**AC vehicle charger on a pedestal, 22 kW**

**Who and why**
- Car parks, offices and housing firms need a standing charge point where there is no wall.
- Drivers plug in their own cable and pay by card. The operator meters and controls it over the network.

**Electrical**
- 400 V three-phase, 32 A, behind the site's 40 A protection; IEC 61851-1.
- Type 2 socket to IEC 62196-2.
- Built-in protection: site staff test and reset it with an 8 mm triangular key and meet no live part.
- The meter can be read from outside.

**Use**
- Socket 900 to 1,100 mm above ground; screen below 1,350 mm.
- Plugging in takes at most 80 N.
- The plug locks within 0.5 s, holds against a 250 N pull, and comes free if the mains fails. A technician can free it by hand.
- The unused socket is covered without the driver's help.

**Place**
- Outdoors, −35 to +55 °C, IP54, IK10. Full current at 55 °C in shade.
- At most 350 mm wide, 300 mm deep and 1,450 mm high when not in use.
- At most 22 kg, for one fitter.
- Withstands 500 N of leaning at the top.

**Site connections**
- M10 ground anchors.
- Supply cable 5 × 10 mm², 18.4 mm thick, and a 6 mm LAN cable, both from a ground duct. No cable may show.

**Business**
- 20,000 a year; factory cost up to €480.
- We make electrical enclosures. Our deburring trough takes pieces up to 300 mm long, and assembly is by hand.

# The design

**What the brief asks of the structure**

Leaning gives 500 N × 1.29 m = 645 N m at the ground. A locked plug pulls 250 N forward. In 55 °C shade, the sealed electronics must carry 32 A without a fan that lets water in.

**1. A plastic head on a steel post**

A full-height steel cabinet, 300 × 140 mm in 2 mm sheet, weighs about 19 kg as a shell. That leaves 3 kg for base and equipment, and steel would screen the antennas and card reader. So a polycarbonate head, 315 × 460 × 135 mm, stands on a slim post.

**2. Post from stock tube**

Hollow section 120 × 80 × 3 needs no forming or seam, which serves the cost aim. The cable window in its front is 98 wide. A 100 mm tube with the same corners has only 88 mm of flat, so 120 it is.

- Its section modulus is about 31 cm³, so leaning stresses the foot to 21 MPa. Where window and hatch overlap, about 20 MPa remains.
- The 8 mm base plate carries the anchors 21 mm outside the tube. The far pair pulls 645 N m / 0.136 m = 4.7 kN, which bends the plate to about 50 MPa. On the other side the ground presses at the plate's edge, 35 mm from the tube, and bends it to about 84 MPa.

**3. Meter and breaker face the side walls**

Facing forward, their 90 mm would join the light ring (160), display (72) and card reader (44): 366 of the 383 mm of flat front, with no room for borders. Back to back, their noses span 257 mm, inside a tub about 272 wide there. The 100 mm wide lower part of the power board fits between their brackets.

The right wall gets a clear pane for the meter. The left gets a locked door for the breaker, with an inner guard that exposes only toggle and test button. Both openings are 62 × 78, so a screwdriver reaches all the terminal screws behind them. Pane and door frame are screwed from inside, and cannot be removed before the front cover.

**4. The socket belongs to the tub**

On the cover, the socket would take its power wires along at every service, and a jammed plug would hold the cover shut. Instead it stands on three 95 mm insulating posts in the tub. The cover has a 130 mm opening inside the light ring and comes off over the lid's 129 mm flange.

Plugging force passes through the posts and rear bosses to the steel head plate. A straight 250 N pull loads each upper post with 250 × 40/54/2 = 93 N, before any help from the cover.

**5. Contacts and plug lock**

Each power contact is a brass sleeve with four fingers, closed by a steel band. Their necks hold 13.5 mm² of brass. The band supplies the force, so the brass need not be a good spring. Plugging in should take about 57 N.

A spring-return solenoid would also free the plug when power fails, but it must stay energised for the whole charge and heats the sealed head. A motor with a 40:1 worm holds without power, and a charge store drives it open. The pinion's pitch diameter is 9 mm: 5,500 rpm / 60 / 40 × 28.3 mm gives 65 mm/s, so the 8 mm stroke takes 0.12 s. Behind the cover, a thumb wheel frees the plug in 11.3 turns.

At 250 N the 4 mm stainless pin sees 20 MPa of shear and about 150 MPa of bending, with the load midway along its 7.5 mm reach.

**6. Hidden cables with an easy bend**

A cable leaving straight backward must turn within 100 mm, about five diameters. The gland wall therefore leans 45° and points down the post, for a bend of about 200 mm radius. Clamps behind a rear hatch take the cables' weight.

**7. Water, blows and heat**

- The cover's tongue squeezes a 4 mm silicone cord to 2.9, or 28 %. Its eight security screws lie outside the seal, under a snap-on trim.
- The lid shuts by a torsion spring. A hose drains the socket's well, and a membrane vent evens the pressure.
- The cover is 3 mm thick, with a rib grid behind the card field.
- The head sheds 0.35 m² × 4.2 W/m²K = 1.47 W/K. An estimated 22 W of power losses and 5.5 W of electronics, with display and light ring dimmed and card reader and LTE asleep between calls, raise the air by 19 K, to 74 °C. From 75 °C the controller lowers the current.

**Making, at 20,000 a year**

- **Tub, cover, trim, breaker door and its frame, lid and its flange:** injection-moulded flame-retardant polycarbonate. Draft is mostly 1 to 2°, and most ribs are 1.8 on 3 mm walls. Side cores form the tub's two openings.
- **Socket and retainer:** moulded glass-filled PA6. Lock case and cover: glass-filled PBT.
- **Base plate:** laser cut; blanking its outline and holes in 8 mm steel would take about 3 MN.
- **Post:** sawn and milled.
- **Head plate, cap, hatch and brackets:** stamped. The head plate is 373 long, too long for the trough, so its edges are chamfered 0.3 on the mill.
- **Contacts:** turned, slit and silvered. Contact springs are rolled from strip.
- **Foam seals:** die cut. Main gasket and lid seal: pressed in moulds.
- **Latch:** die-cast zinc spindle, stamped stainless cam.

**Bought**

Meter, breaker, shunt trip, terminals, rails, leakage sensor, display, lock motor, switch, glands, vent, antennas, posts, inserts and screws. Breaker and meter have 63 A frames and are specified for 32 A at 75 °C; their makers have yet to confirm this, and service at −35 °C.

**Assembly**

1. Weld the post to its stud, cable bar and plates; coat it; set the rivet nuts.
2. Crimp the contacts to their wires. Build lock, socket and breaker door.
3. Fit inserts, vent, terminals and glands to the tub, then power board, meter, breaker and sensor.
4. Wire through the side openings; screw on pane and door from inside.
5. Fit the pedestal's earth tail, then the socket, its flange and the lid.
6. Build the cover with display, reader and light ring. Test the head.
7. On site, anchor the post and bolt on the tub. Connect supply, earth and LAN, close the cover, snap on the trim and shut the hatch.

**Check against the brief**

- **Electrical rating and IEC 61851-1:** 3 × 230 V × 32 A = 22 kW; 6 mm² inner power wires. Conformity to be tested.
- **Type 2 socket:** met in its nominal interface sizes; moulded sizes to be measured.
- **Breaker access and meter reading:** met, by keyed door with guard, and by pane.
- **Card payment and network control:** reader, LTE and LAN are built in; payment and control are to be tested with the operator's system.
- **Heights:** met; socket 981 mm, top of the visible screen 1,212 mm.
- **Plugging force:** to be tested; estimate 57 N.
- **Locking time:** to be tested, above all in the cold; 0.12 s by calculation.
- **250 N pull:** to be tested, above all the plastic round the pin.
- **Release:** manual release met; release after mains failure to be tested.
- **Covered socket:** met by the sprung lid.
- **IP54, IK10 and −35 °C:** to be tested.
- **32 A at 55 °C:** to be tested. Only 1 K is in hand, and full sun on a hot day will reduce the current. If the air warms by more than 20 K in the shade, the power path must lose less or the head needs more cooling surface.
- **Size:** met with lid and door shut; 315 wide, 264 deep from lid to base, 1,291 high.
- **Mass:** met by estimate, 19 kg: head 5, post 14.
- **Leaning:** met by calculation for tube and base plate, with 21 and 84 MPa against the 235 MPa yield of S235; head plate and plastic head are to be tested.
- **Site connections:** met; slots for M10 anchors, M32 and M25 glands, cables inside the post.
- **Cost:** not costed; parts, tools and labour must be added up against the €480 before release. Stock tube, standard rail units and moulded housings serve it.
- **Trough and hand assembly:** met; longer steel pieces are chamfered, and joints use hand tools.

One service weakness stays open: the earth tail's terminal screw is reached only after the lid's flange comes off. The tail is therefore fitted at the factory and normally undone at the post. The buyer has yet to be asked whether that will do; if not, the earth terminal must move clear of the flange.

design.py (build123d, millimetres) builds the pieces and their assembly, and ends with product, the parts list, where each made piece names the folder of its shop programs. Its other words: bodies: what moves as one, the first standing still; joins: how the copies of a body hold; joints: a tree, each at 0 in the pose drawn; after: joints that move first; holds_by: the pair that keeps a setting, or hand, or load; stops: copies that meet at the end of a range; couples: gears, screws, belts and cables; followers: pushed along until they touch; springs: their two ends; order: each copy with the way it comes from, and how far; show: about six seconds of the product at work; stands: false if it is held, hung or bolted down; mounted: what a wall, door or bench holds; set: formed after fitting; carries: the load of its use; yearly: how many are made in a year; spec: the ratings, loads, sizes and flows of such a product; drives: what moves each axis; tools: tool points with their payload; harnesses: wires and cables with their ends, holds and runs, cut to length. Part 1 of 4:

FILE: design.py
"""22 kW AC vehicle charger with a Type 2 socket, on a steel pedestal."""
from math import acos, atan2, cos, degrees, hypot, pi, radians, sin, tan

from build123d import *


def polar(radius, angle, x=0, y=0):
    return x + radius * cos(radians(angle)), y + radius * sin(radians(angle))


def corners(dx, dy, y=0):
    return [(sx * dx, y + sy * dy) for sy in (-1, 1) for sx in (-1, 1)]


def both_sides(half):
    """A closed outline from its right half."""
    return half + [(-x, *rest) for x, *rest in reversed(half) if x]


# ---- Fastenings
SMALL_CLEAR, M3_CLEAR, M4_CLEAR, M5_CLEAR, M6_CLEAR = 3.3, 3.4, 4.5, 5.5, 7  # clearance holes; the first for tapping screws 2.9
WASHER_T, SMALL_WASHER_T, TOOTHED_WASHER_T = 1.6, 0.8, 0.7
INSERT_SEAT = 6.8  # depth of a blind seat for an insert of 6

# ---- Pedestal. The column's front face is y = 0.
BASE_W, BASE_D, BASE_T = 185, 150, 8
ANCHOR_SLOTS, ANCHOR_SLOT = corners(69, 61), (20, 12)  # for the site's M10 anchors
DUCT_HOLE = (90, 56)
COLUMN_W, COLUMN_L = 120, 1220
COLUMN_D, COLUMN_WALL, COLUMN_R = 80, 3, 6  # hollow section 120 x 80 x 3 to EN 10219
EDGE_BREAK = 0.3  # chamfer on the head plate's edges and the column's openings and top; base plate and cap are tumbled
PLATE_T, PLATE_W, PLATE_TOP, PLATE_BOTTOM, PLATE_CORNER = 3, 184, 155, -218, 36  # head plate
CABLE_WINDOW, CABLE_WINDOW_Y = (92, 62), -167  # in the head plate
WINDOW_WELD, WINDOW_DROP = 3, 11  # the column's is larger by the weld, and reaches further down, clear of the cables' bend
COLUMN_WINDOW = (CABLE_WINDOW[0] + 2 * WINDOW_WELD, CABLE_WINDOW[1] + 2 * WINDOW_WELD + WINDOW_DROP)
COLUMN_WINDOW_Y, SILL_Y = CABLE_WINDOW_Y - WINDOW_DROP / 2, CABLE_WINDOW_Y - CABLE_WINDOW[1] / 2
EDGE_GUARD_L, EDGE_GUARD_T, EDGE_GUARD_LEGS = 72, 1.5, (2.5, 8)  # rubber, on the lower edge of the plate's window
HATCH_Z, HATCH, HATCH_T, HATCH_OPENING = 775, (106, 224), 2, (70, 190)  # in the column's back
HATCH_SCREWS, HATCH_R, OPENING_R = [(s * 44, k * 85) for k in (-1, 0, 1) for s in (-1, 1)], 8, 10
RIVET_NUT_D, RIVET_NUT_L, RIVET_NUT_HEAD, RIVET_NUT_THREAD = 7, 11, (10, 1), 6  # M5, as set
RIVET_NUT_HOLE = RIVET_NUT_D + 0.3  # leaves room for the coat
HATCH_FOAM_T = 1.5  # squeezed 33 % when the hatch lies on the nuts' heads
EARTH_STUD_X, EARTH_STUD_Z, STUD_COLLAR, LUG_T, LUG_L, LUG_AXIS = 20, 778, 2, 1, 17, 3.6
CABLE_BAR_Y, CABLE_BAR_Z, CABLE_BAR_T = 49, 705, 5  # behind the hatch; takes the site cables' weight off the glands
CABLE_BAR_SIZE = (COLUMN_W - 2 * COLUMN_WALL - 0.2, 16)
CLAMP_W, CLAMP_T, CLAMP_TAB = 12, 1.5, 6  # lined cable clamps to DIN 3016: band, and its tabs on either side of the screw

# ---- Head. Its own frame: x to the right, y up from the oval's centre, z from the back toward the user.
HEAD_Z = 1057
HEAD_R, HEAD_STRAIGHT, HEAD_H, HEAD_DEPTH = 157.5, 152, 460, 135
ARC_Y = HEAD_STRAIGHT / 2
CHIN_Y = ARC_Y + HEAD_R - HEAD_H  # the oval is cut flat at the bottom
WALL, TRIM_WALL, TRIM_FACE_T = 3, 2.5, 3.5  # the trim's face leads the melt round from one gate
DRAFT, TUB_DRAFT, BORE_DRAFT, SHUT_OFF = 1, 2, 0.6, 5  # the last where a mould's halves slide onto each other
FACE_R, SEAM, LEDGE_Z = 115.5, 0.5, 129.5
FACE_BACK = HEAD_DEPTH - WALL
FACE_RIB_Z = FACE_BACK - 5
TRIM_CREST_R, TRIM_KNEE_Z, TRIM_EDGE_Z = 123, 112, 90
CREST_BLEND, KNEE_BLEND = 18, 16
LEDGE_R, COVER_KNEE_R, COVER_KNEE_Z, COVER_FOOT_R = 120, 141.5, 115, 142.5  # the cover's bevel under the trim
BACK_Z, SPLIT_Z, TUB_R = 2, 96, 141  # tub
FLOOR_Z = BACK_Z + WALL
FLANGE_R, FLANGE_CHIN_Y = 154, CHIN_Y + 3.5
GROOVE_R, GROOVE_W, GROOVE_DEPTH, CORD_D, TONGUE_H = 142, 4.1, 5, 4, 2.1  # 28 % squeeze
FOAM_T, FOAM_GAP = 2, 1.4  # flat gaskets, free and fitted
SCREW_R = 149
COVER_SCREWS = [polar(SCREW_R, s * a, y=s * ARC_Y) for s in (-1, 1) for a in (0, 60, 120, 180)]
BARBS = [(0, 0), (0, 180), (ARC_Y, 30), (ARC_Y, 150), (-ARC_Y, -30), (-ARC_Y, -150)]  # centre and angle
BARB_R, BARB_W = 155.6, 10
WALL_RIBS = [(s * ARC_Y, s * a) for s in (-1, 1) for a in range(30, 151, 20)]
BEVEL_RIBS = WALL_RIBS + [(y, a) for y in (-ARC_Y, -25, 25, ARC_Y) for a in (0, 180)]
FLANGE_RIBS = [(s * ARC_Y, s * a) for s in (-1, 1) for a in (15, 45, 72, 108, 135, 165)]
RIB_T, RIB_H, GUSSET_L = 1.8, 3, 6
CROSS_RIBS_Y, CROSS_RIB_L, LONG_RIB_Y, LONG_RIB_L = (105, 160), 184, 35, 310  # on the tub's floor
ROOT_R, CORNER_R = 0.7, 1.5  # inside corners at ribs and bosses, and between walls
MOUNTS, MOUNT_BOSS, MOUNT_DEPTH, SPRUE_D = corners(78, 135), 14, 14, 9  # M6 inserts
BOSS_Z = 14  # top of the floor's screw bosses
SMALL_BOSS, SMALL_PILOT, LARGE_BOSS, LARGE_PILOT, PILOT_DEPTH = 6.4, 2.3, 8.2, 3.1, 9.2

# ---- Entries in the tub's back
POCKET_W, POCKET_BOTTOM, POCKET_TOP, POCKET_R, POCKET_Z = 98, -195, -133, 14, 41
ENTRY_Y, ENTRY_Z, ENTRY_LEAN = -153, 21, 45  # the pocket's upper wall leans, so that the cables come up the column in a bend of R200
SUPPLY_X, DATA_X, DATA_CLAMP_X = -26, 30, 18
SUPPLY_GLAND_H, DATA_GLAND_H, GLAND_THREAD, GLAND_GRIP, GLAND_PLAY = 30, 27, 10, 12, 0.3
EARTH_WAY, LAN_WAY, *SPARE_WAYS = corners(4, 4)  # in the data gland's seal; the spare ones are for the site's meter and release contact
ENTRY_FOAM_W, ENTRY_FOAM_T, ENTRY_FOAM_BOTTOM = 6, 3, SILL_Y - 3  # round the pocket and the edge guard, squeezed 33 % against the head plate
SUPPLY_D, DATA_D, EARTH_D = 18.4, 6, 6.1
CLAMP_SCREWS = [(x + d / 2 + CLAMP_T + CLAMP_TAB, 0) for x, d in ((SUPPLY_X, SUPPLY_D), (DATA_CLAMP_X, DATA_D))]
FACE_CORD, FACE_GROOVE = 2.5, (3.3, 1.9)  # O-rings under the glands and the breather, squeezed 24 %
BREATHER_AT, BREATHER_D, BREATHER_FLATS, DRAIN_AT, NIPPLE_Z = (108, -120), 12, 17, (76, -166), 18
NIPPLE_D, DRAIN_D = 6.2, 3.4  # the nipples stretch the drain hose by a fifth

# ---- Rails and what clips on them. DIN rail 35 x 7.5 to EN 60715.
RAIL_L, RAIL_W, RAIL_H, RAIL_TROUGH, RAIL_T, RAIL_SLOT_PITCH = 80, 35, 7.5, 27, 1, 25
BAY_Y, BAY_Z, BAY_X = 25, 47, 64.5  # meter on the right and breaker on the left, each facing its side wall
BAY_RAIL_Z, BAY_RAIL_L = 51, 105
# Each bracket's feet reach under its unit to a second row of screws, against a screwdriver's push of 80 N on the top pole
BRACKET_T, BRACKET_X, BRACKET_Z, BRACKET_ARCH, BRACKET_COLLAR = 2, BAY_X - RAIL_H, 9, 5, 1.6
BRACKET_HEEL_Y, BRACKET_TOE = 18, (69, 49, 4)  # a foot's inner edge, at the fold and at its tip
BRACKET_ROWS, BRACKET_SCREW_Y = (10, 61), 55
BRACKET_SCREWS = [(x, s * BRACKET_SCREW_Y) for x in BRACKET_ROWS for s in (-1, 1)]
BRACKET_FEET = [at for x in BRACKET_ROWS for at in corners(BRACKET_X + x, BRACKET_SCREW_Y, BAY_Y)]
BRACKET_TAPS = [BAY_RAIL_Z - BRACKET_Z + s * RAIL_SLOT_PITCH for s in (-1, 1)]
BRACKET_SHOULDER, BRACKET_CROWN = (63, 29), (22, BAY_RAIL_Z + RAIL_L / 2 - BRACKET_Z, 6)
POLE, DEVICE_H, SHOULDER, NOSE_H, MOUTH_Z, POLE_SCREW_Y = 18, 90, 44, 45, 18, 35  # modular device to DIN 43880
DEVICE_W = 4 * POLE
POLES = [(k - 1.5) * POLE for k in range(4)]
METER_NOSE, BREAKER_NOSE, TOGGLE_Z, TOGGLE_THROW = 66, 62, 58, 70
TERMINAL_AT, TERMINAL_RAIL_Z, TERMINAL_W, TERMINAL_L, END_STOP_W = (-85, -96), 16, 10, 48, 6
END_STOP_L, BOND_MOUTH_Z, TRIP_PITCH = 44, 10, 6
TERMINALS = [(k - 2.5) * TERMINAL_W + END_STOP_W / 2 for k in range(6)]  # L1, L2, L3, N, PE, PE
SENSOR_AT, SENSOR_AXIS, SENSOR_T, SENSOR_BORE, SENSOR_FEET = (BAY_X + MOUTH_Z, -88), 26, 14, 18, 26
METER_BUS, METER_BUS_PITCH, SENSOR_LEAD_AT = (0, -NOSE_H / 2, 52), 5, (-12, SENSOR_T / 2, 7)

# ---- What the wires are tied to
BRACKET_TIE_Y, LEAD_TIE_Z = 30, 39
TIE_SLOT, TIE_SLOTS = (6, 3), corners(BRACKET_TIE_Y, 3.5, LEAD_TIE_Z)
ANCHOR_AT, ANCHOR_H, ANCHOR_REACH = (50, -117), 5, 9
BASE_SIZE, BASE_H, COVER_BASES, LOCK_BASE_Y = 13, 3.6, [(-103, 0), (-103, 85)], 28
WALL_BASES_Y, WALL_BASE_Z = (-68, -20), 88

# ---- Boards
PCB_T = 1.6
POWER_BOARD = both_sides([(50, -40), (50, 95), (68, 95), (68, 185), (30, 195)])
LANES, COIL_CHANNEL_X = {"L3": -40, "N": -10, "L1": 10, "L2": 40}, 25  # one relay a lane, on the side of its contact; the coils of two lanes face each other
POWER_SCREWS = [(s * x, y) for x, y in ((COIL_CHANNEL_X, -21), (44, 62), (60, 177)) for s in (-1, 1)]
POWER_PROPS = [(-COIL_CHANNEL_X, 30), (COIL_CHANNEL_X, 30), (0, 137), (0, 181), (-65, 120), (65, 120)]
COMM_BOARD, STANDOFF_L = (146, 80), 10
READER_Y, READER_Z, READER_BOARD, READER_OFFSET, READER_COIL = 48, 124, (100, 44), 16, (44, 38)  # the coil lies behind the card field
READER_SCREWS = [(READER_OFFSET + x, y) for x, y in corners(45, 17)]
ANTENNA_X, ANTENNA = 85, (16, 60, 0.6)
RING_BOARD_R, RING_BOARD_INNER_R, RING_EAR_W, RING_PLUG_ANGLE = 85, 70, 10, 142.5
WLAN_AT, WLAN_MODULE, WLAN_CARRIER_T, WLAN_SOCKET = (0, -2), (18, 19.2, 3.2), 0.8, (6, 7.1, 2)  # the socket's mouth is given on the module
JACK_PEGS = [(-63, -5.71), (-63, 5.71)]

# ---- Leads between the boards: net and wire colour from pin 1 onward
RING_LEAD = {"+5V": "red", "LED_DATA": "white", "GND": "black"}
READER_LEAD = {"+3V3": "red", "GND": "black", "SCK": "yellow", "MOSI": "green", "MISO": "blue", "NFC_CS": "orange", "NFC_IRQ": "white"}
PILOT_LEAD = {"CP": "red", "PP": "white"}
LOCK_LEAD = {"LOCK_A": "red", "LOCK_B": "black", "LOCKED": "yellow", "GND": "green"}
SENSOR_LEAD = {"+5V": "red", "GND": "black", "LEAK_TEST": "white", "LEAK_FAULT": "yellow"}
METER_LEAD = {"BUS_A": "orange", "BUS_B": "white", "GND": "black"}
TRIP_LEAD = {"STORE": "red", "TRIP_COIL": "black"}
RIBBON = ["+12V", "+12V", "+12V", "GND", "TO_COMM", "GND", "TO_POWER", "GND", "POWER_RESET", "GND"]

# ---- Display
DISPLAY_Y, WINDOW, WINDOW_R, APERTURE = 126, (115, 72), 5, (98, 57)
DISPLAY = (105.5, 67.2, 4)  # 4.3 inch module
DISPLAY_SEAT = FACE_BACK - WALL
DISPLAY_BACK = DISPLAY_SEAT - FOAM_GAP - DISPLAY[2]
DISPLAY_POSTS, DISPLAY_BRACKET_T = corners(66, 25), 1

# ---- Light ring, concentric with the oval's lower end
SOCKET_Y, SOCKET_Z = -ARC_Y, 125
RING_R, RING_INNER_R, RING_INNER_Z = 80, 65, 127
GATE_FLAT = 0.5  # at the ring's lowest point, where the stub of its gate stands
RECESS_Z, RING_BOARD_Z, LED_R, LED_SLOT, LED_STEP = 121, 114, 73.5, (14, 7), 15  # each LED lights 35 of the ring, at a pitch of 19
RING_SCREWS = corners(61, 66)  # outside the ring, where they cast no shadow
LEDS = 360 // LED_STEP

# ---- Socket: type 2 female to IEC 62196-2, flat up. Its own frame has z = 0 at the rim.
WELL_D, WELL_FLAT, WELL_DEPTH, TUBE_SETBACK, POWER_TUBE, PILOT_TUBE, TUBE_DRAFT = 51.8, 18.9, 35.5, 8, 13.8, 9.3, 0.7
# As the user sees it, the outlet reads CP PP / N PE L1 / L3 L2: the mirror image of the plug's face
POWER_PINS = {"PE": (0, 0), "L1": (16, 0), "L2": (8, -13.9), "L3": (-8, -13.9), "N": (-16, 0)}
PILOT_PINS = {"CP": (-8, 11.2), "PP": (8, 11.2)}
BARREL_R, BARREL_FLAT, BODY_L, CRIMP_L, RETAINER_T = 29, 22, 46, 12, 2.5
# Length, pin, outside, crimp barrel and its bore. Earth mates first and the pilots last
EARTH_SLEEVE, POWER_SLEEVE, PILOT_SLEEVE = (35.8, 6, 9, 5.8, 3.6), (32.8, 6, 9, 5.8, 3.6), (27.8, 3, 5, 3, 1.4)
# By the pin: the fingers' length, their neck, their head's length and its bore. The pilots' fingers grip by themselves, with 2 N each.
# The others are bored to lie on the pin, and a steel spring closes them to 5.7 and gives 4.6 N each: 57 N in all to plug in
FINGERS = {6: (21, 7.6, 7, 6.05), 3: (13, 4.4, 4, 2.85)}
CLIP_SEAT, CLIP_W, CLIP_T, CLIP_WRAP, CLIP_FREE_D = 8.4, 5, 0.25, 300, 7.7  # that spring, fitted and free
SLEEVE_PINS = {"Earth": ["PE"], "Power": ["L1", "L2", "L3", "N"], "Pilot": ["PP", "CP"]}
SLEEVE_PLACES = {kind: [(POWER_PINS | PILOT_PINS)[pin] for pin in pins] for kind, pins in SLEEVE_PINS.items()}
SLEEVE_COLLAR, BORE_PAST_SLIT, CRIMP_BORE_L, SLIT_W = (0.4, 6), 2, 10, 0.6
BARRIER_H, BARRIER_T, BARRIER_PLAY = 4, 1.4, 0.3  # the retainer's walls between the body's tubes: 13 of creepage from sleeve to sleeve
KEY_MARGIN, KEY_L = 0.5, 1.2  # the collar's flat: how far off the barrel, and its length
SEAL_CORD, SEAL_GROOVE = 1.5, (1, 2, 4)  # in the collar: how much smaller than the outside, from and to
CONTACT_L, CONTACT_RELIEF = 4, 0.2  # the band that grips the pin, and the bore behind it
# The socket stands on three posts in the tub, and carries its lid. The cover is open inside the light ring, so that it comes off
# over the lid and a locked plug, and bares the lock's release wheel
SOCKET_POSTS, POST_L, POST_BOSS = [(-50, 14), (50, 14), (0, -40)], 95, 9.4
BODY_FLANGE, BODY_FLANGE_T = both_sides([(5, -46, 6), (40, -21, 20), (56, 8, 5), (56, 21, 5), (20, 32, 10)]), 3
BODY_FOAM_R, BODY_FOAM_EAR, BODY_FOAM_T, BODY_FOAM_GAP = 34.5, 6.5, 5, 3.5  # seals the lid's flange to the body, squeezed 30 %
BODY_FLANGE_Z = RECESS_Z - WALL - BODY_FOAM_GAP - SOCKET_Z
POST_Z = SOCKET_Z + BODY_FLANGE_Z - BODY_FLANGE_T - POST_L
RETAINER_SCREWS, SOCKET_DRAIN, SPIGOT_Z = corners(20.5, 12.5), (0, -23.8), -60

# ---- Socket lid
PLINTH_R, PLINTH_H, MOUTH_D, PLINTH_WALL, LID_WALL = 45, 6, 60, 2.2, 2.4
MOUTH_EDGE_R = 2  # under the lid, inside its seal's lip
DISH_R, DISH_T = RING_INNER_R - SEAM, 2.6
BRIM_R, BRIM_GAP = 69, 3  # behind the cover, which closes on its gasket
BRIM_Z = RECESS_Z - WALL - BRIM_GAP - SOCKET_Z
SOCKET_SCREWS, SCREW_WELL_D = corners(37, 11), 6.2  # under the lid; they hold its flange on the socket
FLANGE_SEAT_Z = BODY_FLANGE_Z + BODY_FOAM_GAP
PLINTH_SIDE = [(PLINTH_R, 0), (PLINTH_R, 37.5, 5), (22.5, 60, 8)]
LID_BAY = [(55, -55), (55, 31), (42.5, 31, 1), (21.5, 49.5, 2), (16.4, 49.5, 1), (16.4, 70)]  # where the plinth is low
LID_SIDE = [(42, -14, 12), (42, 28.5, 12), (22, 46, 12)]
LID_CHIN_Y, LID_TIP_Y, LID_EDGE_Z, LID_TOP_Z, LID_CROWN_R, LID_DRAFT = -38, -49, 6.5, 20.5, 280, 14
LID_AXIS, LID_KNUCKLE_R, LID_KNUCKLE_W, LID_OPEN = (53, 12), 5, 32, 110
TAB_RISE, HOOD_EDGE = 14, 30
HINGE_PIN_D, LID_PIN_L, DOOR_PIN_L, KNURL_H = 3, 45, 38, 0.1
SPRING_WIRE, SPRING_R, SPRING_TURNS, SPRING_PITCH, SPRING_X, SPRING_LEG = 1, 2.5, 15.75, 1.15, -8, 9
SPRING_TANG_X, SPRING_FOOT_Z = 14.8, 1
SEAL_SEAT_R, SEAL_SEAT_W, SEAL_SEAT_Z = 26, 1.5, 9
LIP_R, LIP_T, LIP_BEND, CUFF_L = 34, 0.9, 0.5, 3

# ---- Plug lock. Its own frame: the pin runs along y, z from the case's floor toward the tub.
LOCK_Y, LOCK_PIN_DEPTH, LOCK_PIN_D, LOCK_STROKE = 29, 21, 4, 8
LOCK_GUIDE_W = 9
LOCK_W, LOCK_H, LOCK_DEPTH, LOCK_WALL = 76, 39, 21, 1.5
LOCK_CORNER_R, LOCK_ROOT_R, RACK_CHAMFER = 0.8, 0.4, 0.6  # round the case's floor, at its ribs and bosses, and on the rack's end, which clears that corner
LOCK_EARS, LOCK_EAR_T, LOCK_COVER_SCREWS = [(-33, -8), (33, -8)], 2.5, [(-28, 8), (29, 30)]
MODULE, WHEEL_TEETH, PINION_TEETH, WORM_D, BACKLASH = 0.5, 40, 18, 6, 0.14
PIN_Z, RACK_W, RACK_L, RACK_PITCH_X, RACK_BACK, RACK_RAMP = 5.2, 7, 16, 4.2, -4.2, (1.5, 2.7)
RACK_Y = LOCK_WALL + LOCK_STROKE
GEAR_AT, GEAR_Z, WHEEL_T, AXLE_D = (RACK_PITCH_X + MODULE * PINION_TEETH / 2, 13.5), 3.4, 3, 2
MOTOR_X, MOTOR_Y, MOTOR_Z = -6.5, GEAR_AT[1] + (MODULE * WHEEL_TEETH + WORM_D) / 2, 12.5
MOTOR_L, MOTOR_D, MOTOR_FLATS = 25, 20, 15
BUFFER = (5, 4.2, 3)  # rubber, behind the withdrawn pin: foot, tip and height
RELEASE_X, RELEASE_D, RELEASE_T, RELEASE_HUB = -LOCK_W / 2 - 0.5, 16, 2.5, (6, 5)  # thumb wheel on the motor's second shaft end
MOTOR_RIB, MOTOR_RIBS = (1.2, 12), [(MOTOR_X - x, MOTOR_Y) for x in (5, MOTOR_L - 5)]
WORM_X, WORM_THREAD_L, WORM_L, WORM_HUB_D, WORM_JOURNAL, WORM_BORE = -3, 10, 21, 4.4, (2, 3), (2, 7)
WORM_TIP_R, WORM_ROOT_R = WORM_D / 2 + MODULE, WORM_D / 2 - 1.25 * MODULE
JOURNAL_X = WORM_X + WORM_L - 2.1
PIN_TIP_Y, PIN_POINT, PIN_NECK, LOCK_SEAL_SEAT = WELL_FLAT + 0.5 - LOCK_Y - RACK_Y, (0.5, 1), (3.4, 7, 8.5), (6.4, 1.9)
SWITCH_AT, SWITCH, PLUNGER_Y, PLUNGER_PRESS = (-8.4, 9.1), (6.5, 12.8, 5.8), 5.4, 1  # it trips at half of that, after 5.8 of the stroke
SWITCH_PEGS, SWITCH_TAG_PITCH, TAG_L = [(-1.5, -3.25), (-1.5, 3.25)], 5.08, 3
MOTOR_TAGS, LOCK_LEAD_AT = [(s * 4, -10, 2 - MOTOR_L) for s in (-1, 1)], (-20, 9)

# ---- Breaker door and meter window. Each covers an opening in a side wall, through which a screwdriver reaches the eight
# terminal screws behind it, and is screwed from inside the tub, so that it comes off only after the front cover. z = 0 on the back of their flanges.
SIDE_OPENING_R, SPIGOT_PLAY, SIDE_DRAFT = 4, 0.3, TUB_DRAFT + BORE_DRAFT
SIDE_OPENING = (2 * (POLES[-1] + SIDE_OPENING_R), 2 * (POLE_SCREW_Y + SIDE_OPENING_R))
SIDE_SCREWS, SIDE_BOSS, SIDE_BOSS_Z, SIDE_FLANGE = corners(27, 49), 7.6, 5, (72, 114)
SIDE_FOAM_W, SIDE_FOAM_T, SIDE_GAP, SIDE_FOAM_EAR = 5, 5, 3.6, 17  # squeezed 28 % when the bosses lie on the wall
DOOR, DOOR_COLLAR_Z, DOOR_T, PANE_T = (72, 88), 5.5, 2.5, 2.5
DOOR_FOAM_T, DOOR_FOAM_GAP = 3, 1.9
GUARD_Z, GUARD_T, GUARD_WINDOW = -15, 1.8, (46, 36)  # the frame's floor, just in front of the breaker's nose
KEEPER_Y, KEEPER_D, KEEPER_L, KEEPER_SPAN = -32.5, 4, 60, 54
DOOR_AXIS, DOOR_KNUCKLE_R, DOOR_KNUCKLE_W, DOOR_OPEN = (50, 6.4), 3.5, 30, 110
DOOR_R, DOOR_LUG, DOOR_LUG_X, DOOR_LUG_Y, HINGE_LAND = 8, (3.6, 9.4), 17.1, 51.5, 2
DOOR_BACK = DOOR_COLLAR_Z + DOOR_FOAM_GAP
DOOR_FRONT = DOOR_BACK + DOOR_T
LATCH_Y, LATCH_D, LATCH_SQUARE, LATCH_TAP_DEPTH, LATCH_HOLE_DEPTH = -17, 8, 5.6, 13.2, 15
LATCH_CORD, LATCH_SEAT, LATCH_COLLAR = 2.5, (12.3, 3.2), 16
LEAD_IN_L, LEAD_IN_ANGLE, LEAD_IN_R = 1.5, 20, 0.3  # the seat's mouth, to ISO 3601-2: wider than the O-ring on its spindle
LATCH_SEAT_Z = DOOR_FRONT - LEAD_IN_L
CAM_W, CAM_L, CAM_T, CAM_Z, CAM_STOP_D, CAM_STOP_T = 14, 18.5, 2, -5.2, 25, 1.6
CAM_R, CAM_RAMP, CAM_RAMP_WAY = 6.5, 30, 225  # the lead-in on the corner that meets the keeper first
CAM_RAMP_FOOT = (*polar(CAM_R, CAM_RAMP_WAY, CAM_R - CAM_W / 2, CAM_R - CAM_L), 0.8)
KEEPER_AXIS = (KEEPER_Y, CAM_Z + KEEPER_D / 2)

# ---- Frames of the modules
FLIP = Rot(0, 180, 0)
HEAD = Location((0, -PLATE_T, HEAD_Z), (90, 0, 0))
COLUMN_BACK = Location((0, COLUMN_D, HATCH_Z), (-90, 0, 0))
EARTH_POINT = Location((EARTH_STUD_X, COLUMN_WALL, EARTH_STUD_Z), (-90, 0, 0))
CABLE_BAR = Location((0, CABLE_BAR_Y, CABLE_BAR_Z), (-90, 0, 0))
SCREEN = HEAD * Pos(0, DISPLAY_Y)
COMM = SCREEN * Pos(0, 0, DISPLAY_BACK - DISPLAY_BRACKET_T - STANDOFF_L) * FLIP
WLAN = COMM * Pos(*WLAN_AT, PCB_T)
READER = HEAD * Pos(0, READER_Y, READER_Z) * FLIP
RING = HEAD * Pos(0, SOCKET_Y)
SOCKET = RING * Pos(0, 0, SOCKET_Z)
LOCK = SOCKET * Pos(0, LOCK_Y, PIN_Z - LOCK_PIN_DEPTH) * FLIP
MOTOR = LOCK * Pos(0, MOTOR_Y, MOTOR_Z) * Rot(0, 90, 0)
METER_BAY, BREAKER_BAY = (HEAD * Pos(0, BAY_Y) * Rot(0, 0, a) for a in (0, 180))
SIDEWAYS = Plane((0, 0, 0), x_dir=(0, 0, 1), z_dir=(1, 0, 0)).location
METER, BREAKER = (bay * Pos(BAY_X, 0, BAY_Z) * SIDEWAYS for bay in (METER_BAY, BREAKER_BAY))
METER_RAIL, BREAKER_RAIL = (device * Pos(BAY_RAIL_Z - BAY_Z, 0) for device in (METER, BREAKER))
TERMINAL_RAIL = HEAD * Pos(*TERMINAL_AT, TERMINAL_RAIL_Z + RAIL_H)
SENSOR = HEAD * Pos(*SENSOR_AT, BOSS_Z)
TRIP = BREAKER * Pos((DEVICE_W + POLE) / 2, 0)
BONDS = [METER * Pos((DEVICE_W + END_STOP_W) / 2, 0), TRIP * Pos((POLE + END_STOP_W) / 2, 0), TERMINAL_RAIL * Pos(-3 * TERMINAL_W, 0)]
END_STOPS = [*(bond * Pos(END_STOP_W, 0) for bond in BONDS[:2]), *(TERMINAL_RAIL * Pos(s * (3 * TERMINAL_W + END_STOP_W), 0) for s in (-1, 1))]
ENTRY = Pos(0, ENTRY_Y, ENTRY_Z) * Rot(-ENTRY_LEAN, 0, 0)  # in the head's frame: the leaning wall's outside, with z into the tub
GLANDS = {32: ENTRY * Pos(SUPPLY_X, 0), 25: ENTRY * Pos(DATA_X, 0)}
SUPPLY_GLAND, DATA_GLAND = (HEAD * place * Pos(0, 0, WALL) for place in GLANDS.values())  # their cap nuts are tightened in the open tub


def tub_radius(z):
    """The outside of the tub's drafted wall."""
    return TUB_R - (SPLIT_Z - z) * tan(radians(TUB_DRAFT))


ON_WALL = Pos(tub_radius(BAY_Z), 0, BAY_Z) * Rot(0, TUB_DRAFT, 0) * SIDEWAYS
SIDES = [Pos(0, BAY_Y) * Rot(0, 0, a) * ON_WALL for a in (0, 180)]  # in the head's frame, on the walls' outer faces
PANE, DOORWAY = (HEAD * side * Pos(0, 0, SIDE_GAP) for side in SIDES)
ANCHOR = HEAD * Pos(*ANCHOR_AT, BOSS_Z)
BASES = [*(HEAD * Pos(tub_radius(WALL_BASE_Z) - WALL, y, WALL_BASE_Z) * Rot(0, TUB_DRAFT - 90, 0) for y in WALL_BASES_Y),
         *(HEAD * Pos(*at, FACE_BACK) * FLIP for at in COVER_BASES), LOCK * Pos(0, LOCK_BASE_Y, LOCK_DEPTH + LOCK_WALL)]

CUT = Mode.SUBTRACT
UPRIGHT = (Align.CENTER, Align.CENTER, Align.MIN)


# ---------------------------------------------------------------- Sketches and features

def rounded(size, radius=0, plane=Plane.XY, at=(0, 0)):
    with BuildSketch(plane) as sketch:
        with Locations(at):
            RectangleRounded(*size, radius) if radius else Rectangle(*size)
    return sketch.sketch


def grown(size, margin):
    return size[0] + 2 * margin, size[1] + 2 * margin


def round_corners(sketch, points):
    for x, y, radius in (p for p in points if len(p) == 3):
        fillet(sketch.vertices().sort_by_distance((x, y, 0))[0], radius)


def profile(points, plane=Plane.XY):
    """A polygon; a third number rounds that corner."""
    flat = [p[:2] for p in points]
    clockwise = sum(a[0] * b[1] - a[1] * b[0] for a, b in zip(flat, flat[1:] + flat[:1])) < 0
    with BuildSketch(plane) as sketch:
        Polygon(*(flat[::-1] if clockwise else flat), align=None)
        round_corners(sketch, points)
    return sketch.sketch


def flatted(radius, flat, z):
    """The Type 2 outline: a circle with a flat on top."""
    with BuildSketch(Plane.XY.offset(z)) as sketch:
        with Locations(Rot(0, 0, 90)):
            Circle(radius)
        with Locations((0, flat + radius)):
            Rectangle(2 * radius, 2 * radius, mode=CUT)
    return sketch.sketch


def post(d, z0, z1, at=((0, 0),), draft=0, mode=Mode.ADD):
    """Round bosses or holes, d across at z0, narrowing toward z1."""
    radii = [d / 2, d / 2 - abs(z1 - z0) * tan(radians(draft))]
    with Locations(*[(x, y, min(z0, z1)) for x, y in at]):
        if draft:
            Cone(*(radii if z1 > z0 else radii[::-1]), abs(z1 - z0), align=UPRIGHT, mode=mode)
        else:
            Cylinder(d / 2, abs(z1 - z0), align=UPRIGHT, mode=mode)


def hole(d, z0, z1, at=((0, 0),), draft=0):
    post(d, z0, z1, at, draft, CUT)


def pad(size, z0, z1, at=(0, 0), radius=0, draft=0, mode=Mode.ADD):
    """A rectangular pad, rib or pocket of that size at z0, narrowing toward z1."""
    plane = Plane((*at, z0), x_dir=(1, 0, 0), z_dir=(0, 0, z1 - z0))
    extrude(rounded(size, radius, plane), abs(z1 - z0), taper=draft, mode=mode)


def pocket(size, z0, z1, at=(0, 0), radius=0, draft=0):
    pad(size, z0, z1, at, radius, draft, CUT)


def level(part, z):
    """The flat faces at that height, the largest last."""
    return part.faces().filter_by(Plane.XY).filter_by_position(Axis.Z, z - 0.01, z + 0.01).sort_by(SortBy.AREA)


def blend(edges, radius):
    fillet(sorted(edges, key=lambda edge: [round(v, 3) for v in edge @ 0.5]), radius)


def blend_roots(part, z, radius=ROOT_R):
    """Rounds the foot of all that stands on that level."""
    floors = level(part, z)
    blend(floors.edges() - floors[-1].outer_wire().edges(), radius)


def blend_rim(part, z, radius):
    """Rounds the outline of that level: a pad's top edge, or the corner round a pocket's floor."""
    blend(level(part, z)[-1].outer_wire().edges(), radius)


def blend_last(part, z, radius):
    """Rounds the last feature's edges at that height."""
    blend([edge for edge in part.edges(Select.LAST) if all(abs((edge @ t).Z - z) < 0.01 for t in (0, 0.5))], radius)


def gusset(points):
    """A rib with that outline in x and z; it thins away from its first point."""
    root, tip = points[0][1], max((z for _, z, *_ in points), key=lambda z: abs(z - points[0][1]))
    taper = both_sides([(RIB_T / 2, root), (RIB_T / 2 - abs(tip - root) * tan(radians(BORE_DRAFT)), tip)])
    with BuildPart() as part:
        extrude(profile(points, Plane.XZ), RIB_T, both=True)
        extrude(profile(taper, Plane.YZ), HEAD_R, both=True, mode=Mode.INTERSECT)
    return part.part


def round_oval(feature, places):
    """Copies at a centre of the oval and an angle."""
    with Locations(*[Location((0, y, 0), (0, 0, a)) for y, a in places]):
        add(feature)


def screw_bosses(at, root, top, d=SMALL_BOSS, pilot=SMALL_PILOT, depth=PILOT_DEPTH):
    post(d, top, root, at, -DRAFT)
    hole(pilot + 0.1, top, top + (depth if root > top else -depth), at, BORE_DRAFT)


def cross_hole(d, y, z, length, x=0):
    with Locations((x, y, z)):
        Cylinder(d / 2, length, rotation=(0, 90, 0), mode=CUT)


def side_bores(d, y, z, start, end):
    """A drafted bore from each side, d across at x = +-start and wider toward +-end."""
    for s in (-1, 1):
        with Locations(Plane((0, y, z), z_dir=(s, 0, 0))):
            hole(d, start, end, draft=-BORE_DRAFT)


def carried_round(section):
    """A section carried round the head: two half turns and two straights."""
    with BuildPart() as part:
        revolve(section, Axis((0, ARC_Y, 0), (0, 0, 1)), 180)
        extrude(section, HEAD_STRAIGHT, dir=(0, -1, 0))
        add(part.part.rotate(Axis.Z, 180))
    return part.part


def oval(points):
    """The same for an outline of radius and z."""
    return carried_round(profile(points, Plane.XZ.offset(-ARC_Y)))


def chin(y, z):
    """The drafted plane that cuts the oval flat at the bottom."""
    return Plane((0, y, z), x_dir=(1, 0, 0), z_dir=(0, cos(radians(DRAFT)), -sin(radians(DRAFT))))


def hinge_stop(axis, radius, angle, foot, width):
    """The wall behind a knuckle that the flap's neck lies on when it is open."""
    y, z = axis
    lean = radians(angle - 90)
    start = (radius + 0.45 - radius / cos(lean)) / tan(lean)
    top = y + radius / cos(lean) + radius * tan(lean)
    points = [(y + radius + 0.3, foot), (top + 2, foot), (top + 1.6, z + radius, 1), (top, z + radius), (y + radius + 0.45, z + start)]
    add(between_cheeks(profile(points, Plane.YZ), width, foot))


def between_cheeks(section, width, z):
    """A section in y and z, drawn out along x between two drafted faces that stand width apart at z."""
    lean = 20 * tan(radians(DRAFT))
    with BuildPart() as part:
        extrude(section, width, both=True)
        extrude(profile(both_sides([(width / 2 + lean, z - 20), (width / 2 - lean, z + 20)]), Plane.XZ), 100, both=True, mode=Mode.INTERSECT)
    return part.part


def knuckle(axis, radius, width, neck, neck_z):
    y, z = axis
    with BuildSketch(Plane.YZ) as sketch:
        with Locations(axis):
            Circle(radius)
        Polygon((y - neck, neck_z), (y, neck_z), (y, z + radius), (y - neck, z + radius), align=None)
    add(between_cheeks(sketch.sketch, width, neck_z))


def spur(teeth, z):
    """Involute teeth, 20 degrees, one of them on +x."""
    pitch = MODULE * teeth / 2
    base, root, tip = pitch * cos(radians(20)), pitch - 1.25 * MODULE, pitch + MODULE

    def half(r):
        roll = [tan(a) - a for a in (acos(base / pitch), acos(base / r))]
        return degrees((pi * MODULE / 2 - BACKLASH) / (2 * pitch) + roll[0] - roll[1])

    flank = [(r, half(r)) for r in (base, pitch, tip)]
    with BuildSketch(Plane.XY.offset(z)) as sketch:
        with BuildLine():
            for k in range(teeth):
                a, step = 360 * k / teeth, 360 / teeth
                for side in (-1, 1):
                    points = [polar(r, a + side * h) for r, h in flank]
                    foot = polar(root, a + side * flank[0][1])
                    if base - root > 0.1:
                        Line(foot, points[0])
                        ThreePointArc(*points)
                    else:
                        ThreePointArc(foot, *points[1:])
                Line(polar(tip, a - flank[2][1]), polar(tip, a + flank[2][1]))
                Line(polar(root, a + flank[0][1]), polar(root, a + step - flank[0][1]))
        make_face()
    return sketch.sketch


def hexagon(flats, z):
    with BuildSketch(Plane.XY.offset(z)) as sketch:
        RegularPolygon(flats / 2, 6, major_radius=False, rotation=30)
    return sketch.sketch


def din_foot(width):
    """DIN foot: a recess 35.3 wide, and hooks that reach 2 behind the rail's lips."""
    pocket((width, RAIL_W + 0.3), 0, -RAIL_T - 0.1)
    pocket((width, RAIL_W - 4), 0, -RAIL_H)


# ---------------------------------------------------------------- Pedestal

def make_base_plate():
    with BuildPart() as part:
        pad((BASE_W, BASE_D), 0, BASE_T, radius=3)
        pocket(DUCT_HOLE, 0, BASE_T, radius=20)
        with BuildSketch():
            with Locations(*ANCHOR_SLOTS):
                SlotOverall(*ANCHOR_SLOT)
        extrude(amount=BASE_T, mode=CUT)
    return part.part


def make_column():
    """Its front is y = 0, and its foot z = 0."""
    size, middle = (COLUMN_W, COLUMN_D), (0, COLUMN_D / 2)
    with BuildPart() as part:
        pad(size, 0, COLUMN_L, middle, COLUMN_R)
        pocket(grown(size, -COLUMN_WALL), 0, COLUMN_L, middle, COLUMN_R - COLUMN_WALL)
        window = rounded(COLUMN_WINDOW, OPENING_R + WINDOW_WELD, Plane.XZ, (0, HEAD_Z + COLUMN_WINDOW_Y - BASE_T))
        extrude(window, -COLUMN_WALL, mode=CUT)
        with BuildSketch(Plane.XZ.offset(-COLUMN_D)):
            with Locations((0, HATCH_Z - BASE_T)):
                RectangleRounded(*HATCH_OPENING, OPENING_R)
                with Locations(*HATCH_SCREWS):
                    Circle(RIVET_NUT_HOLE / 2)
        extrude(amount=COLUMN_WALL, mode=CUT)
    return part.part


def make_column_cap():
    with BuildPart() as part:
        pad(grown((COLUMN_W, COLUMN_D), -1.5), 0, PLATE_T, radius=COLUMN_R - 1.5)  # set in for a corner weld
    return part.part


def make_cable_bar():
    with BuildPart() as part:
        pad(CABLE_BAR_SIZE, 0, CABLE_BAR_T, radius=CABLE_BAR_T / 2)
        hole(5, 0, CABLE_BAR_T, CLAMP_SCREWS)  # tapped M5
    return part.part


def make_head_plate():
    x = PLATE_W / 2
    half = [(x - PLATE_CORNER, PLATE_BOTTOM), (x, PLATE_BOTTOM + PLATE_CORNER + 14), (x, PLATE_TOP)]
    with BuildPart() as part:
        extrude(profile([(*p, 12) for p in both_sides(half)]), PLATE_T)
        pocket(CABLE_WINDOW, 0, PLATE_T, (0, CABLE_WINDOW_Y), OPENING_R)
        hole(M6_CLEAR, 0, PLATE_T, MOUNTS)
        hole(SPRUE_D + 3, 0, PLATE_T)  # clears the stub of the tub's sprue
    return part.part


def make_hatch():
    with BuildPart() as part:
        pad(HATCH, 0, HATCH_T, radius=HATCH_R)
        hole(M5_CLEAR + 0.7, 0, HATCH_T, HATCH_SCREWS)  # room for the coat and the rivet nuts' float
    return part.part


def make_hatch_gasket():
    with BuildPart() as part:
        pad(HATCH, 0, HATCH_FOAM_T, radius=HATCH_R)
        pocket(HATCH_OPENING, 0, HATCH_FOAM_T, radius=OPENING_R)
        hole(RIVET_NUT_HEAD[0] + 1.5, 0, HATCH_FOAM_T, HATCH_SCREWS)
    return part.part


# ---------------------------------------------------------------- Housing

def side_core():
    """The opening and the screw holes in a side wall, whose outer face is z = 0."""
    with BuildPart() as part:
        pad(SIDE_OPENING, -WALL, 1, radius=SIDE_OPENING_R, draft=-SIDE_DRAFT)
        post(M3_CLEAR, -WALL, 1, SIDE_SCREWS, -SIDE_DRAFT)
    return part.part


def entry_outline(margin, z, bottom=POCKET_BOTTOM):
    x = POCKET_W / 2 + margin
    return profile(both_sides([(x, bottom - margin, POCKET_R + margin), (x, POCKET_TOP + margin, 1 + margin / 2)]), Plane.XY.offset(z))


def entry_pocket(wall=0):
    """The room in the tub's back that takes the glands' locknuts; with a wall, its shape inside the tub."""
    with BuildPart() as part:
        extrude(entry_outline(wall, BACK_Z + wall), POCKET_Z - BACK_Z, taper=TUB_DRAFT)
        split(bisect_by=Plane(ENTRY).offset(wall), keep=Keep.BOTTOM)
        roof = part.faces().filter_by(lambda face: face.normal_at().Z > 0.5)
        blend(roof.edges() - level(part, BACK_Z + wall).edges(), CORNER_R + wall / 2)
    return part.part


def make_rear_tub():
    groove_in, groove_out, groove_z = GROOVE_R - GROOVE_W / 2, GROOVE_R + GROOVE_W / 2, SPLIT_Z - GROOVE_DEPTH
    under, flange_back = groove_z - 2.5, SPLIT_Z - WALL
    section = [(0, BACK_Z), (tub_radius(BACK_Z), BACK_Z, 2 * WALL), (tub_radius(under), under, CORNER_R), (groove_out + 2.4, under, CORNER_R),
               (groove_out + 2.6, flange_back, ROOT_R), (FLANGE_R, flange_back), (FLANGE_R, SPLIT_Z),
               (groove_out + 0.1, SPLIT_Z), (groove_out, groove_z, ROOT_R), (groove_in, groove_z, ROOT_R), (groove_in - 0.1, SPLIT_Z),
               (TUB_R - WALL, SPLIT_Z), (tub_radius(FLOOR_Z) - WALL, FLOOR_Z, WALL), (0, FLOOR_Z)]
    rail_feet = [(TERMINAL_AT[0] + s * RAIL_SLOT_PITCH, TERMINAL_AT[1]) for s in (-1, 1)]
    sensor_feet = [(SENSOR_AT[0] + s * SENSOR_FEET, SENSOR_AT[1]) for s in (-1, 1)]
    post_feet = [(x, y + SOCKET_Y) for x, y in SOCKET_POSTS]
    with BuildPart() as wall_rib:
        loft([rounded((length, t), 0, Plane.XY.offset(z), (tub_radius(z) - 2 - length / 2, 0))
              for length, t, z in ((8, 2.4, FLOOR_Z - 0.5), (3, 1, SPLIT_Z - 14))])
    with BuildPart() as part:
        add(oval(section))
        split(bisect_by=Plane.XZ.offset(-FLANGE_CHIN_Y), keep=Keep.BOTTOM)
        add(entry_pocket(WALL))
        add(entry_pocket(), mode=CUT)
        # Floor ribs, screw bosses, and the nipple for the socket's drain hose
        for x in (-COIL_CHANNEL_X, COIL_CHANNEL_X):
            pad((RIB_T, LONG_RIB_L), FLOOR_Z, FLOOR_Z + RIB_H, (x, LONG_RIB_Y), draft=DRAFT)
        for y in CROSS_RIBS_Y:
            pad((CROSS_RIB_L, RIB_T), FLOOR_Z, FLOOR_Z + RIB_H, (0, y), draft=DRAFT)
        for length, (_, y) in zip((CROSS_RIB_L, 3 * COIL_CHANNEL_X), post_feet[1:]):  # brace the socket's posts
            pad((length, RIB_T), FLOOR_Z, BOSS_Z - 1, (0, y), draft=DRAFT)
        for at in corners(BRACKET_X + sum(BRACKET_ROWS) / 2, BRACKET_SCREW_Y, BAY_Y):  # tie the two bosses under each bracket's foot
            pad((BRACKET_ROWS[1] - BRACKET_ROWS[0], RIB_T), FLOOR_Z, FLOOR_Z + RIB_H, at, draft=DRAFT)
        screw_bosses([*POWER_SCREWS, *POWER_PROPS, *sensor_feet, ANCHOR_AT], FLOOR_Z, BOSS_Z)
        screw_bosses(rail_feet, FLOOR_Z, TERMINAL_RAIL_Z, LARGE_BOSS, LARGE_PILOT, 11)
        post(NIPPLE_D, FLOOR_Z, NIPPLE_Z, [DRAIN_AT], BORE_DRAFT)
        # Gusseted feet for the mounting inserts
        post(MOUNT_BOSS, BACK_Z, 0, MOUNTS, 3)
        post(MOUNT_BOSS, FLOOR_Z, MOUNT_DEPTH + WALL, MOUNTS, DRAFT)
        with Locations(*MOUNTS), Locations(Rot(0, 0, 0), Rot(0, 0, 90)):
            add(gusset(both_sides([(MOUNT_BOSS / 2 + GUSSET_L, FLOOR_Z), (MOUNT_BOSS / 2 - 1, MOUNT_DEPTH)])))
        post(POST_BOSS, POST_Z, FLOOR_Z, post_feet, -DRAFT)
        post(POST_BOSS, BRACKET_Z, FLOOR_Z, BRACKET_FEET, -DRAFT)
        post(POST_BOSS, BACK_Z, 0, post_feet + BRACKET_FEET, 3)  # pass the push of the plug and of the brackets' heels on to the head plate
        post(SPRUE_D, BACK_Z, 0, draft=20)  # stub of the sprue
        blend_roots(part, FLOOR_Z)
        blend_roots(part, BACK_Z, 1)
        hole(SPRUE_D - 2, FLOOR_Z, WALL, draft=45)
        # Ribs inside the round ends and under the flange
        round_oval(wall_rib.part, WALL_RIBS)
        round_oval(gusset([(groove_out + 1, flange_back + 1), (FLANGE_R - 0.5, flange_back + 1), (TUB_R - 2, SPLIT_Z - 25),
                           (TUB_R - 2, under + 1), (groove_out + 1, under + 1)]), FLANGE_RIBS)
        # Seats of the inserts, whose knurls melt in
        hole(6.9, 0, MOUNT_DEPTH, MOUNTS, BORE_DRAFT)
        post(9.4, flange_back, SPLIT_Z - 12.5, COVER_SCREWS, DRAFT)
        hole(5, SPLIT_Z, SPLIT_Z - 10.5, COVER_SCREWS, BORE_DRAFT)
        hole(5, POST_Z, WALL, post_feet, BORE_DRAFT)
        hole(5, BRACKET_Z, BRACKET_Z - INSERT_SEAT, BRACKET_FEET, BORE_DRAFT)
        # Gland holes M32 and M25, one of M12 for the breather, and the drain
        for thread, place in GLANDS.items():
            with Locations(place):
                hole(thread + GLAND_PLAY, 0, WALL)
        hole(BREATHER_D + GLAND_PLAY, BACK_Z, FLOOR_Z, [BREATHER_AT])
        hole(DRAIN_D, BACK_Z, NIPPLE_Z, [DRAIN_AT], BORE_DRAFT)
        # Openings for the meter window and the breaker door, each on a side core
        with Locations(*SIDES):
            add(side_core(), mode=CUT)
    return part.part


def make_entry_gasket():
    """Keeps the rain that runs down the tub's back out of the glands' pocket and the column."""
    with BuildPart() as part:
        extrude(entry_outline(ENTRY_FOAM_W, 0, ENTRY_FOAM_BOTTOM), ENTRY_FOAM_T)
        extrude(entry_outline(0, 0, ENTRY_FOAM_BOTTOM), ENTRY_FOAM_T, mode=CUT)
    return part.part


def make_main_gasket():
    with BuildPart() as part:
        with BuildSketch(Plane.XZ.offset(-ARC_Y), mode=Mode.PRIVATE) as cord:
            with Locations((GROOVE_R, CORD_D / 2)):
                Circle(CORD_D / 2)
        add(carried_round(cord.sketch))
    return part.part

def make_front_cover():
    top, tongue, ledge_back, recess_back = SPLIT_Z + WALL, SPLIT_Z - TONGUE_H, LEDGE_Z - WALL, RECESS_Z - WALL
    section = [(0, HEAD_DEPTH), (FACE_R, HEAD_DEPTH, 1.5), (FACE_R + 0.2, LEDGE_Z, ROOT_R),
               (LEDGE_R, LEDGE_Z, 4), (COVER_KNEE_R, COVER_KNEE_Z, 5), (COVER_FOOT_R, top, 1), (FLANGE_R, top), (FLANGE_R, SPLIT_Z),
               (GROOVE_R + 0.9, SPLIT_Z, ROOT_R), (GROOVE_R + 0.7, tongue, 0.4), (GROOVE_R - 0.7, tongue, 0.4), (GROOVE_R - 0.9, SPLIT_Z, ROOT_R),
               (COVER_FOOT_R - WALL, SPLIT_Z), (COVER_KNEE_R - WALL, COVER_KNEE_Z - 1.6, 2), (LEDGE_R - 1, ledge_back, 2),
               (FACE_R - WALL + 0.3, ledge_back, 2), (FACE_R - WALL + 0.1, FACE_BACK, 1), (0, FACE_BACK)]
    ring, screen, collar = [(0, SOCKET_Y)], (0, DISPLAY_Y), RING_R + 0.3
    ring_screws = [(x, y + SOCKET_Y) for x, y in RING_SCREWS]
    reader_bosses = [(-x, y + READER_Y) for x, y in READER_SCREWS]
    (near, low), (far, high) = ((abs(x), y) for x, y in (reader_bosses[0], reader_bosses[-1]))
    with BuildPart() as barb:
        ramp = [(FLANGE_R - 1, SPLIT_Z), (BARB_R, SPLIT_Z), (BARB_R, SPLIT_Z + 0.5), (FLANGE_R - 0.2, top), (FLANGE_R - 1, top)]
        extrude(profile(ramp, Plane.XZ), BARB_W / 2, both=True)
    with BuildPart() as part:
        add(oval(section))
        split(bisect_by=Plane.XZ.offset(-FLANGE_CHIN_Y), keep=Keep.BOTTOM)
        round_oval(barb.part, BARBS)
        hole(4.8, SPLIT_Z, top, COVER_SCREWS)
        # Behind the face: the recess's collar, the display's seat, bosses, and a grid of ribs against blows on the card field
        post(2 * (collar + WALL), FACE_BACK, recess_back, ring, DRAFT)
        blend_rim(part, recess_back, WALL)
        pad(grown(WINDOW, 2.5), FACE_BACK, DISPLAY_SEAT, screen, WINDOW_R + 2.5, DRAFT)
        for s in (-1, 1):
            for x, end in ((near, DISPLAY_Y - WINDOW[1] / 2 - 1), (far, high + 10)):
                pad((RIB_T, end - SOCKET_Y), FACE_BACK, FACE_RIB_Z, (s * x, (end + SOCKET_Y) / 2), draft=DRAFT)
        for y in (low, high):
            pad((2 * (far + 10), RIB_T), FACE_BACK, FACE_RIB_Z, (0, y), draft=DRAFT)
        screw_bosses([(x, y + DISPLAY_Y) for x, y in DISPLAY_POSTS], FACE_BACK, DISPLAY_BACK, 7.6, 3.9, 8.2)
        screw_bosses(reader_bosses, FACE_BACK, READER_Z, depth=8.6)
        screw_bosses(ring_screws, FACE_BACK, RING_BOARD_Z, depth=FACE_BACK - RING_BOARD_Z)
        blend_roots(part, FACE_BACK)
        round_oval(gusset([(FACE_R, ledge_back + 1), (LEDGE_R - 0.5, ledge_back + 1), (COVER_KNEE_R - WALL / 2, COVER_KNEE_Z - 1),
                           (COVER_FOOT_R - 2, top), (FACE_R, ledge_back)]), BEVEL_RIBS)
        # Recess for the light ring, open in the middle for the socket
        hole(2 * collar, HEAD_DEPTH, RECESS_Z, ring, DRAFT)
        blend_rim(part, RECESS_Z, ROOT_R)
        with BuildSketch(Plane.XY.offset(recess_back)):
            with Locations(*ring), PolarLocations(LED_R, LEDS):
                SlotOverall(*LED_SLOT, rotation=90)
        extrude(amount=WALL, mode=CUT)
        hole(2 * RING_INNER_R, RECESS_Z, recess_back, ring, -DRAFT)
        blend_last(part, recess_back, ROOT_R)  # leads the socket in as the cover closes
        # Rebate for the window, and the ribs that locate the display
        pocket(grown(WINDOW, SEAM), HEAD_DEPTH, FACE_BACK, screen, WINDOW_R + SEAM, DRAFT)
        blend_last(part, FACE_BACK, 0.4)
        pocket(APERTURE, FACE_BACK, DISPLAY_SEAT, screen, 1, DRAFT)
        for s in (-1, 1):
            pad((1.6, 30), DISPLAY_SEAT, DISPLAY_BACK + 1, (s * (DISPLAY[0] / 2 + 1), DISPLAY_Y), draft=DRAFT)
            for x in (-35, 35):
                pad((16, 1.6), DISPLAY_SEAT, DISPLAY_BACK + 1, (x, DISPLAY_Y + s * (DISPLAY[1] / 2 + 1)), draft=DRAFT)
    return part.part


def make_trim_frame():
    lip = FACE_R + SEAM
    outside = [(lip + SEAM, TRIM_EDGE_Z), (lip + SEAM, LEDGE_Z), (lip, LEDGE_Z + SEAM), (lip + 0.1, HEAD_DEPTH, 1),
               (TRIM_CREST_R, HEAD_DEPTH, CREST_BLEND), (HEAD_R - 0.5, TRIM_KNEE_Z, KNEE_BLEND), (HEAD_R, TRIM_EDGE_Z)]
    inside = [(lip - 2, TRIM_EDGE_Z - 1), (lip - 2, LEDGE_Z), (lip + 2.2, LEDGE_Z), (lip + 2.3, HEAD_DEPTH - TRIM_FACE_T, ROOT_R),
              (TRIM_CREST_R - 0.9, HEAD_DEPTH - TRIM_FACE_T, 10), (HEAD_R - 0.5 - TRIM_WALL, TRIM_KNEE_Z - 2.5, KNEE_BLEND - TRIM_WALL),
              (HEAD_R - TRIM_WALL, TRIM_EDGE_Z - 1)]
    with BuildPart() as room:
        add(oval(inside))
        split(bisect_by=chin(CHIN_Y + TRIM_WALL, TRIM_EDGE_Z))
    with BuildPart() as part:
        add(oval(outside))
        split(bisect_by=chin(CHIN_Y, TRIM_EDGE_Z))
        add(room.part, mode=CUT)
        # Slots on two side cores catch the cover's barbs and take a blade to free them
        for y, a in BARBS:
            pocket((20, BARB_W + 2), SPLIT_Z, SPLIT_Z + WALL, polar(BARB_R, a, y=y))
    return part.part


def make_display_window():
    with BuildPart() as part:
        pad(WINDOW, 0, WALL, radius=WINDOW_R)
        chamfer(part.edges().group_by(Axis.Z)[-1], 0.5)
    return part.part


def make_display_foam():
    with BuildPart() as part:
        pad(DISPLAY[:2], 0, FOAM_T, radius=1)
        pocket(grown(APERTURE, 0.3), 0, FOAM_T, radius=1)
    return part.part


def make_display_bracket():
    with BuildPart() as part:
        pad(grown([2 * v for v in DISPLAY_POSTS[-1]], 6), 0, DISPLAY_BRACKET_T, radius=4)
        pocket((76, 38), 0, DISPLAY_BRACKET_T, radius=5)  # lets the backlight's heat out
        hole(M3_CLEAR, 0, DISPLAY_BRACKET_T, DISPLAY_POSTS)
    return part.part
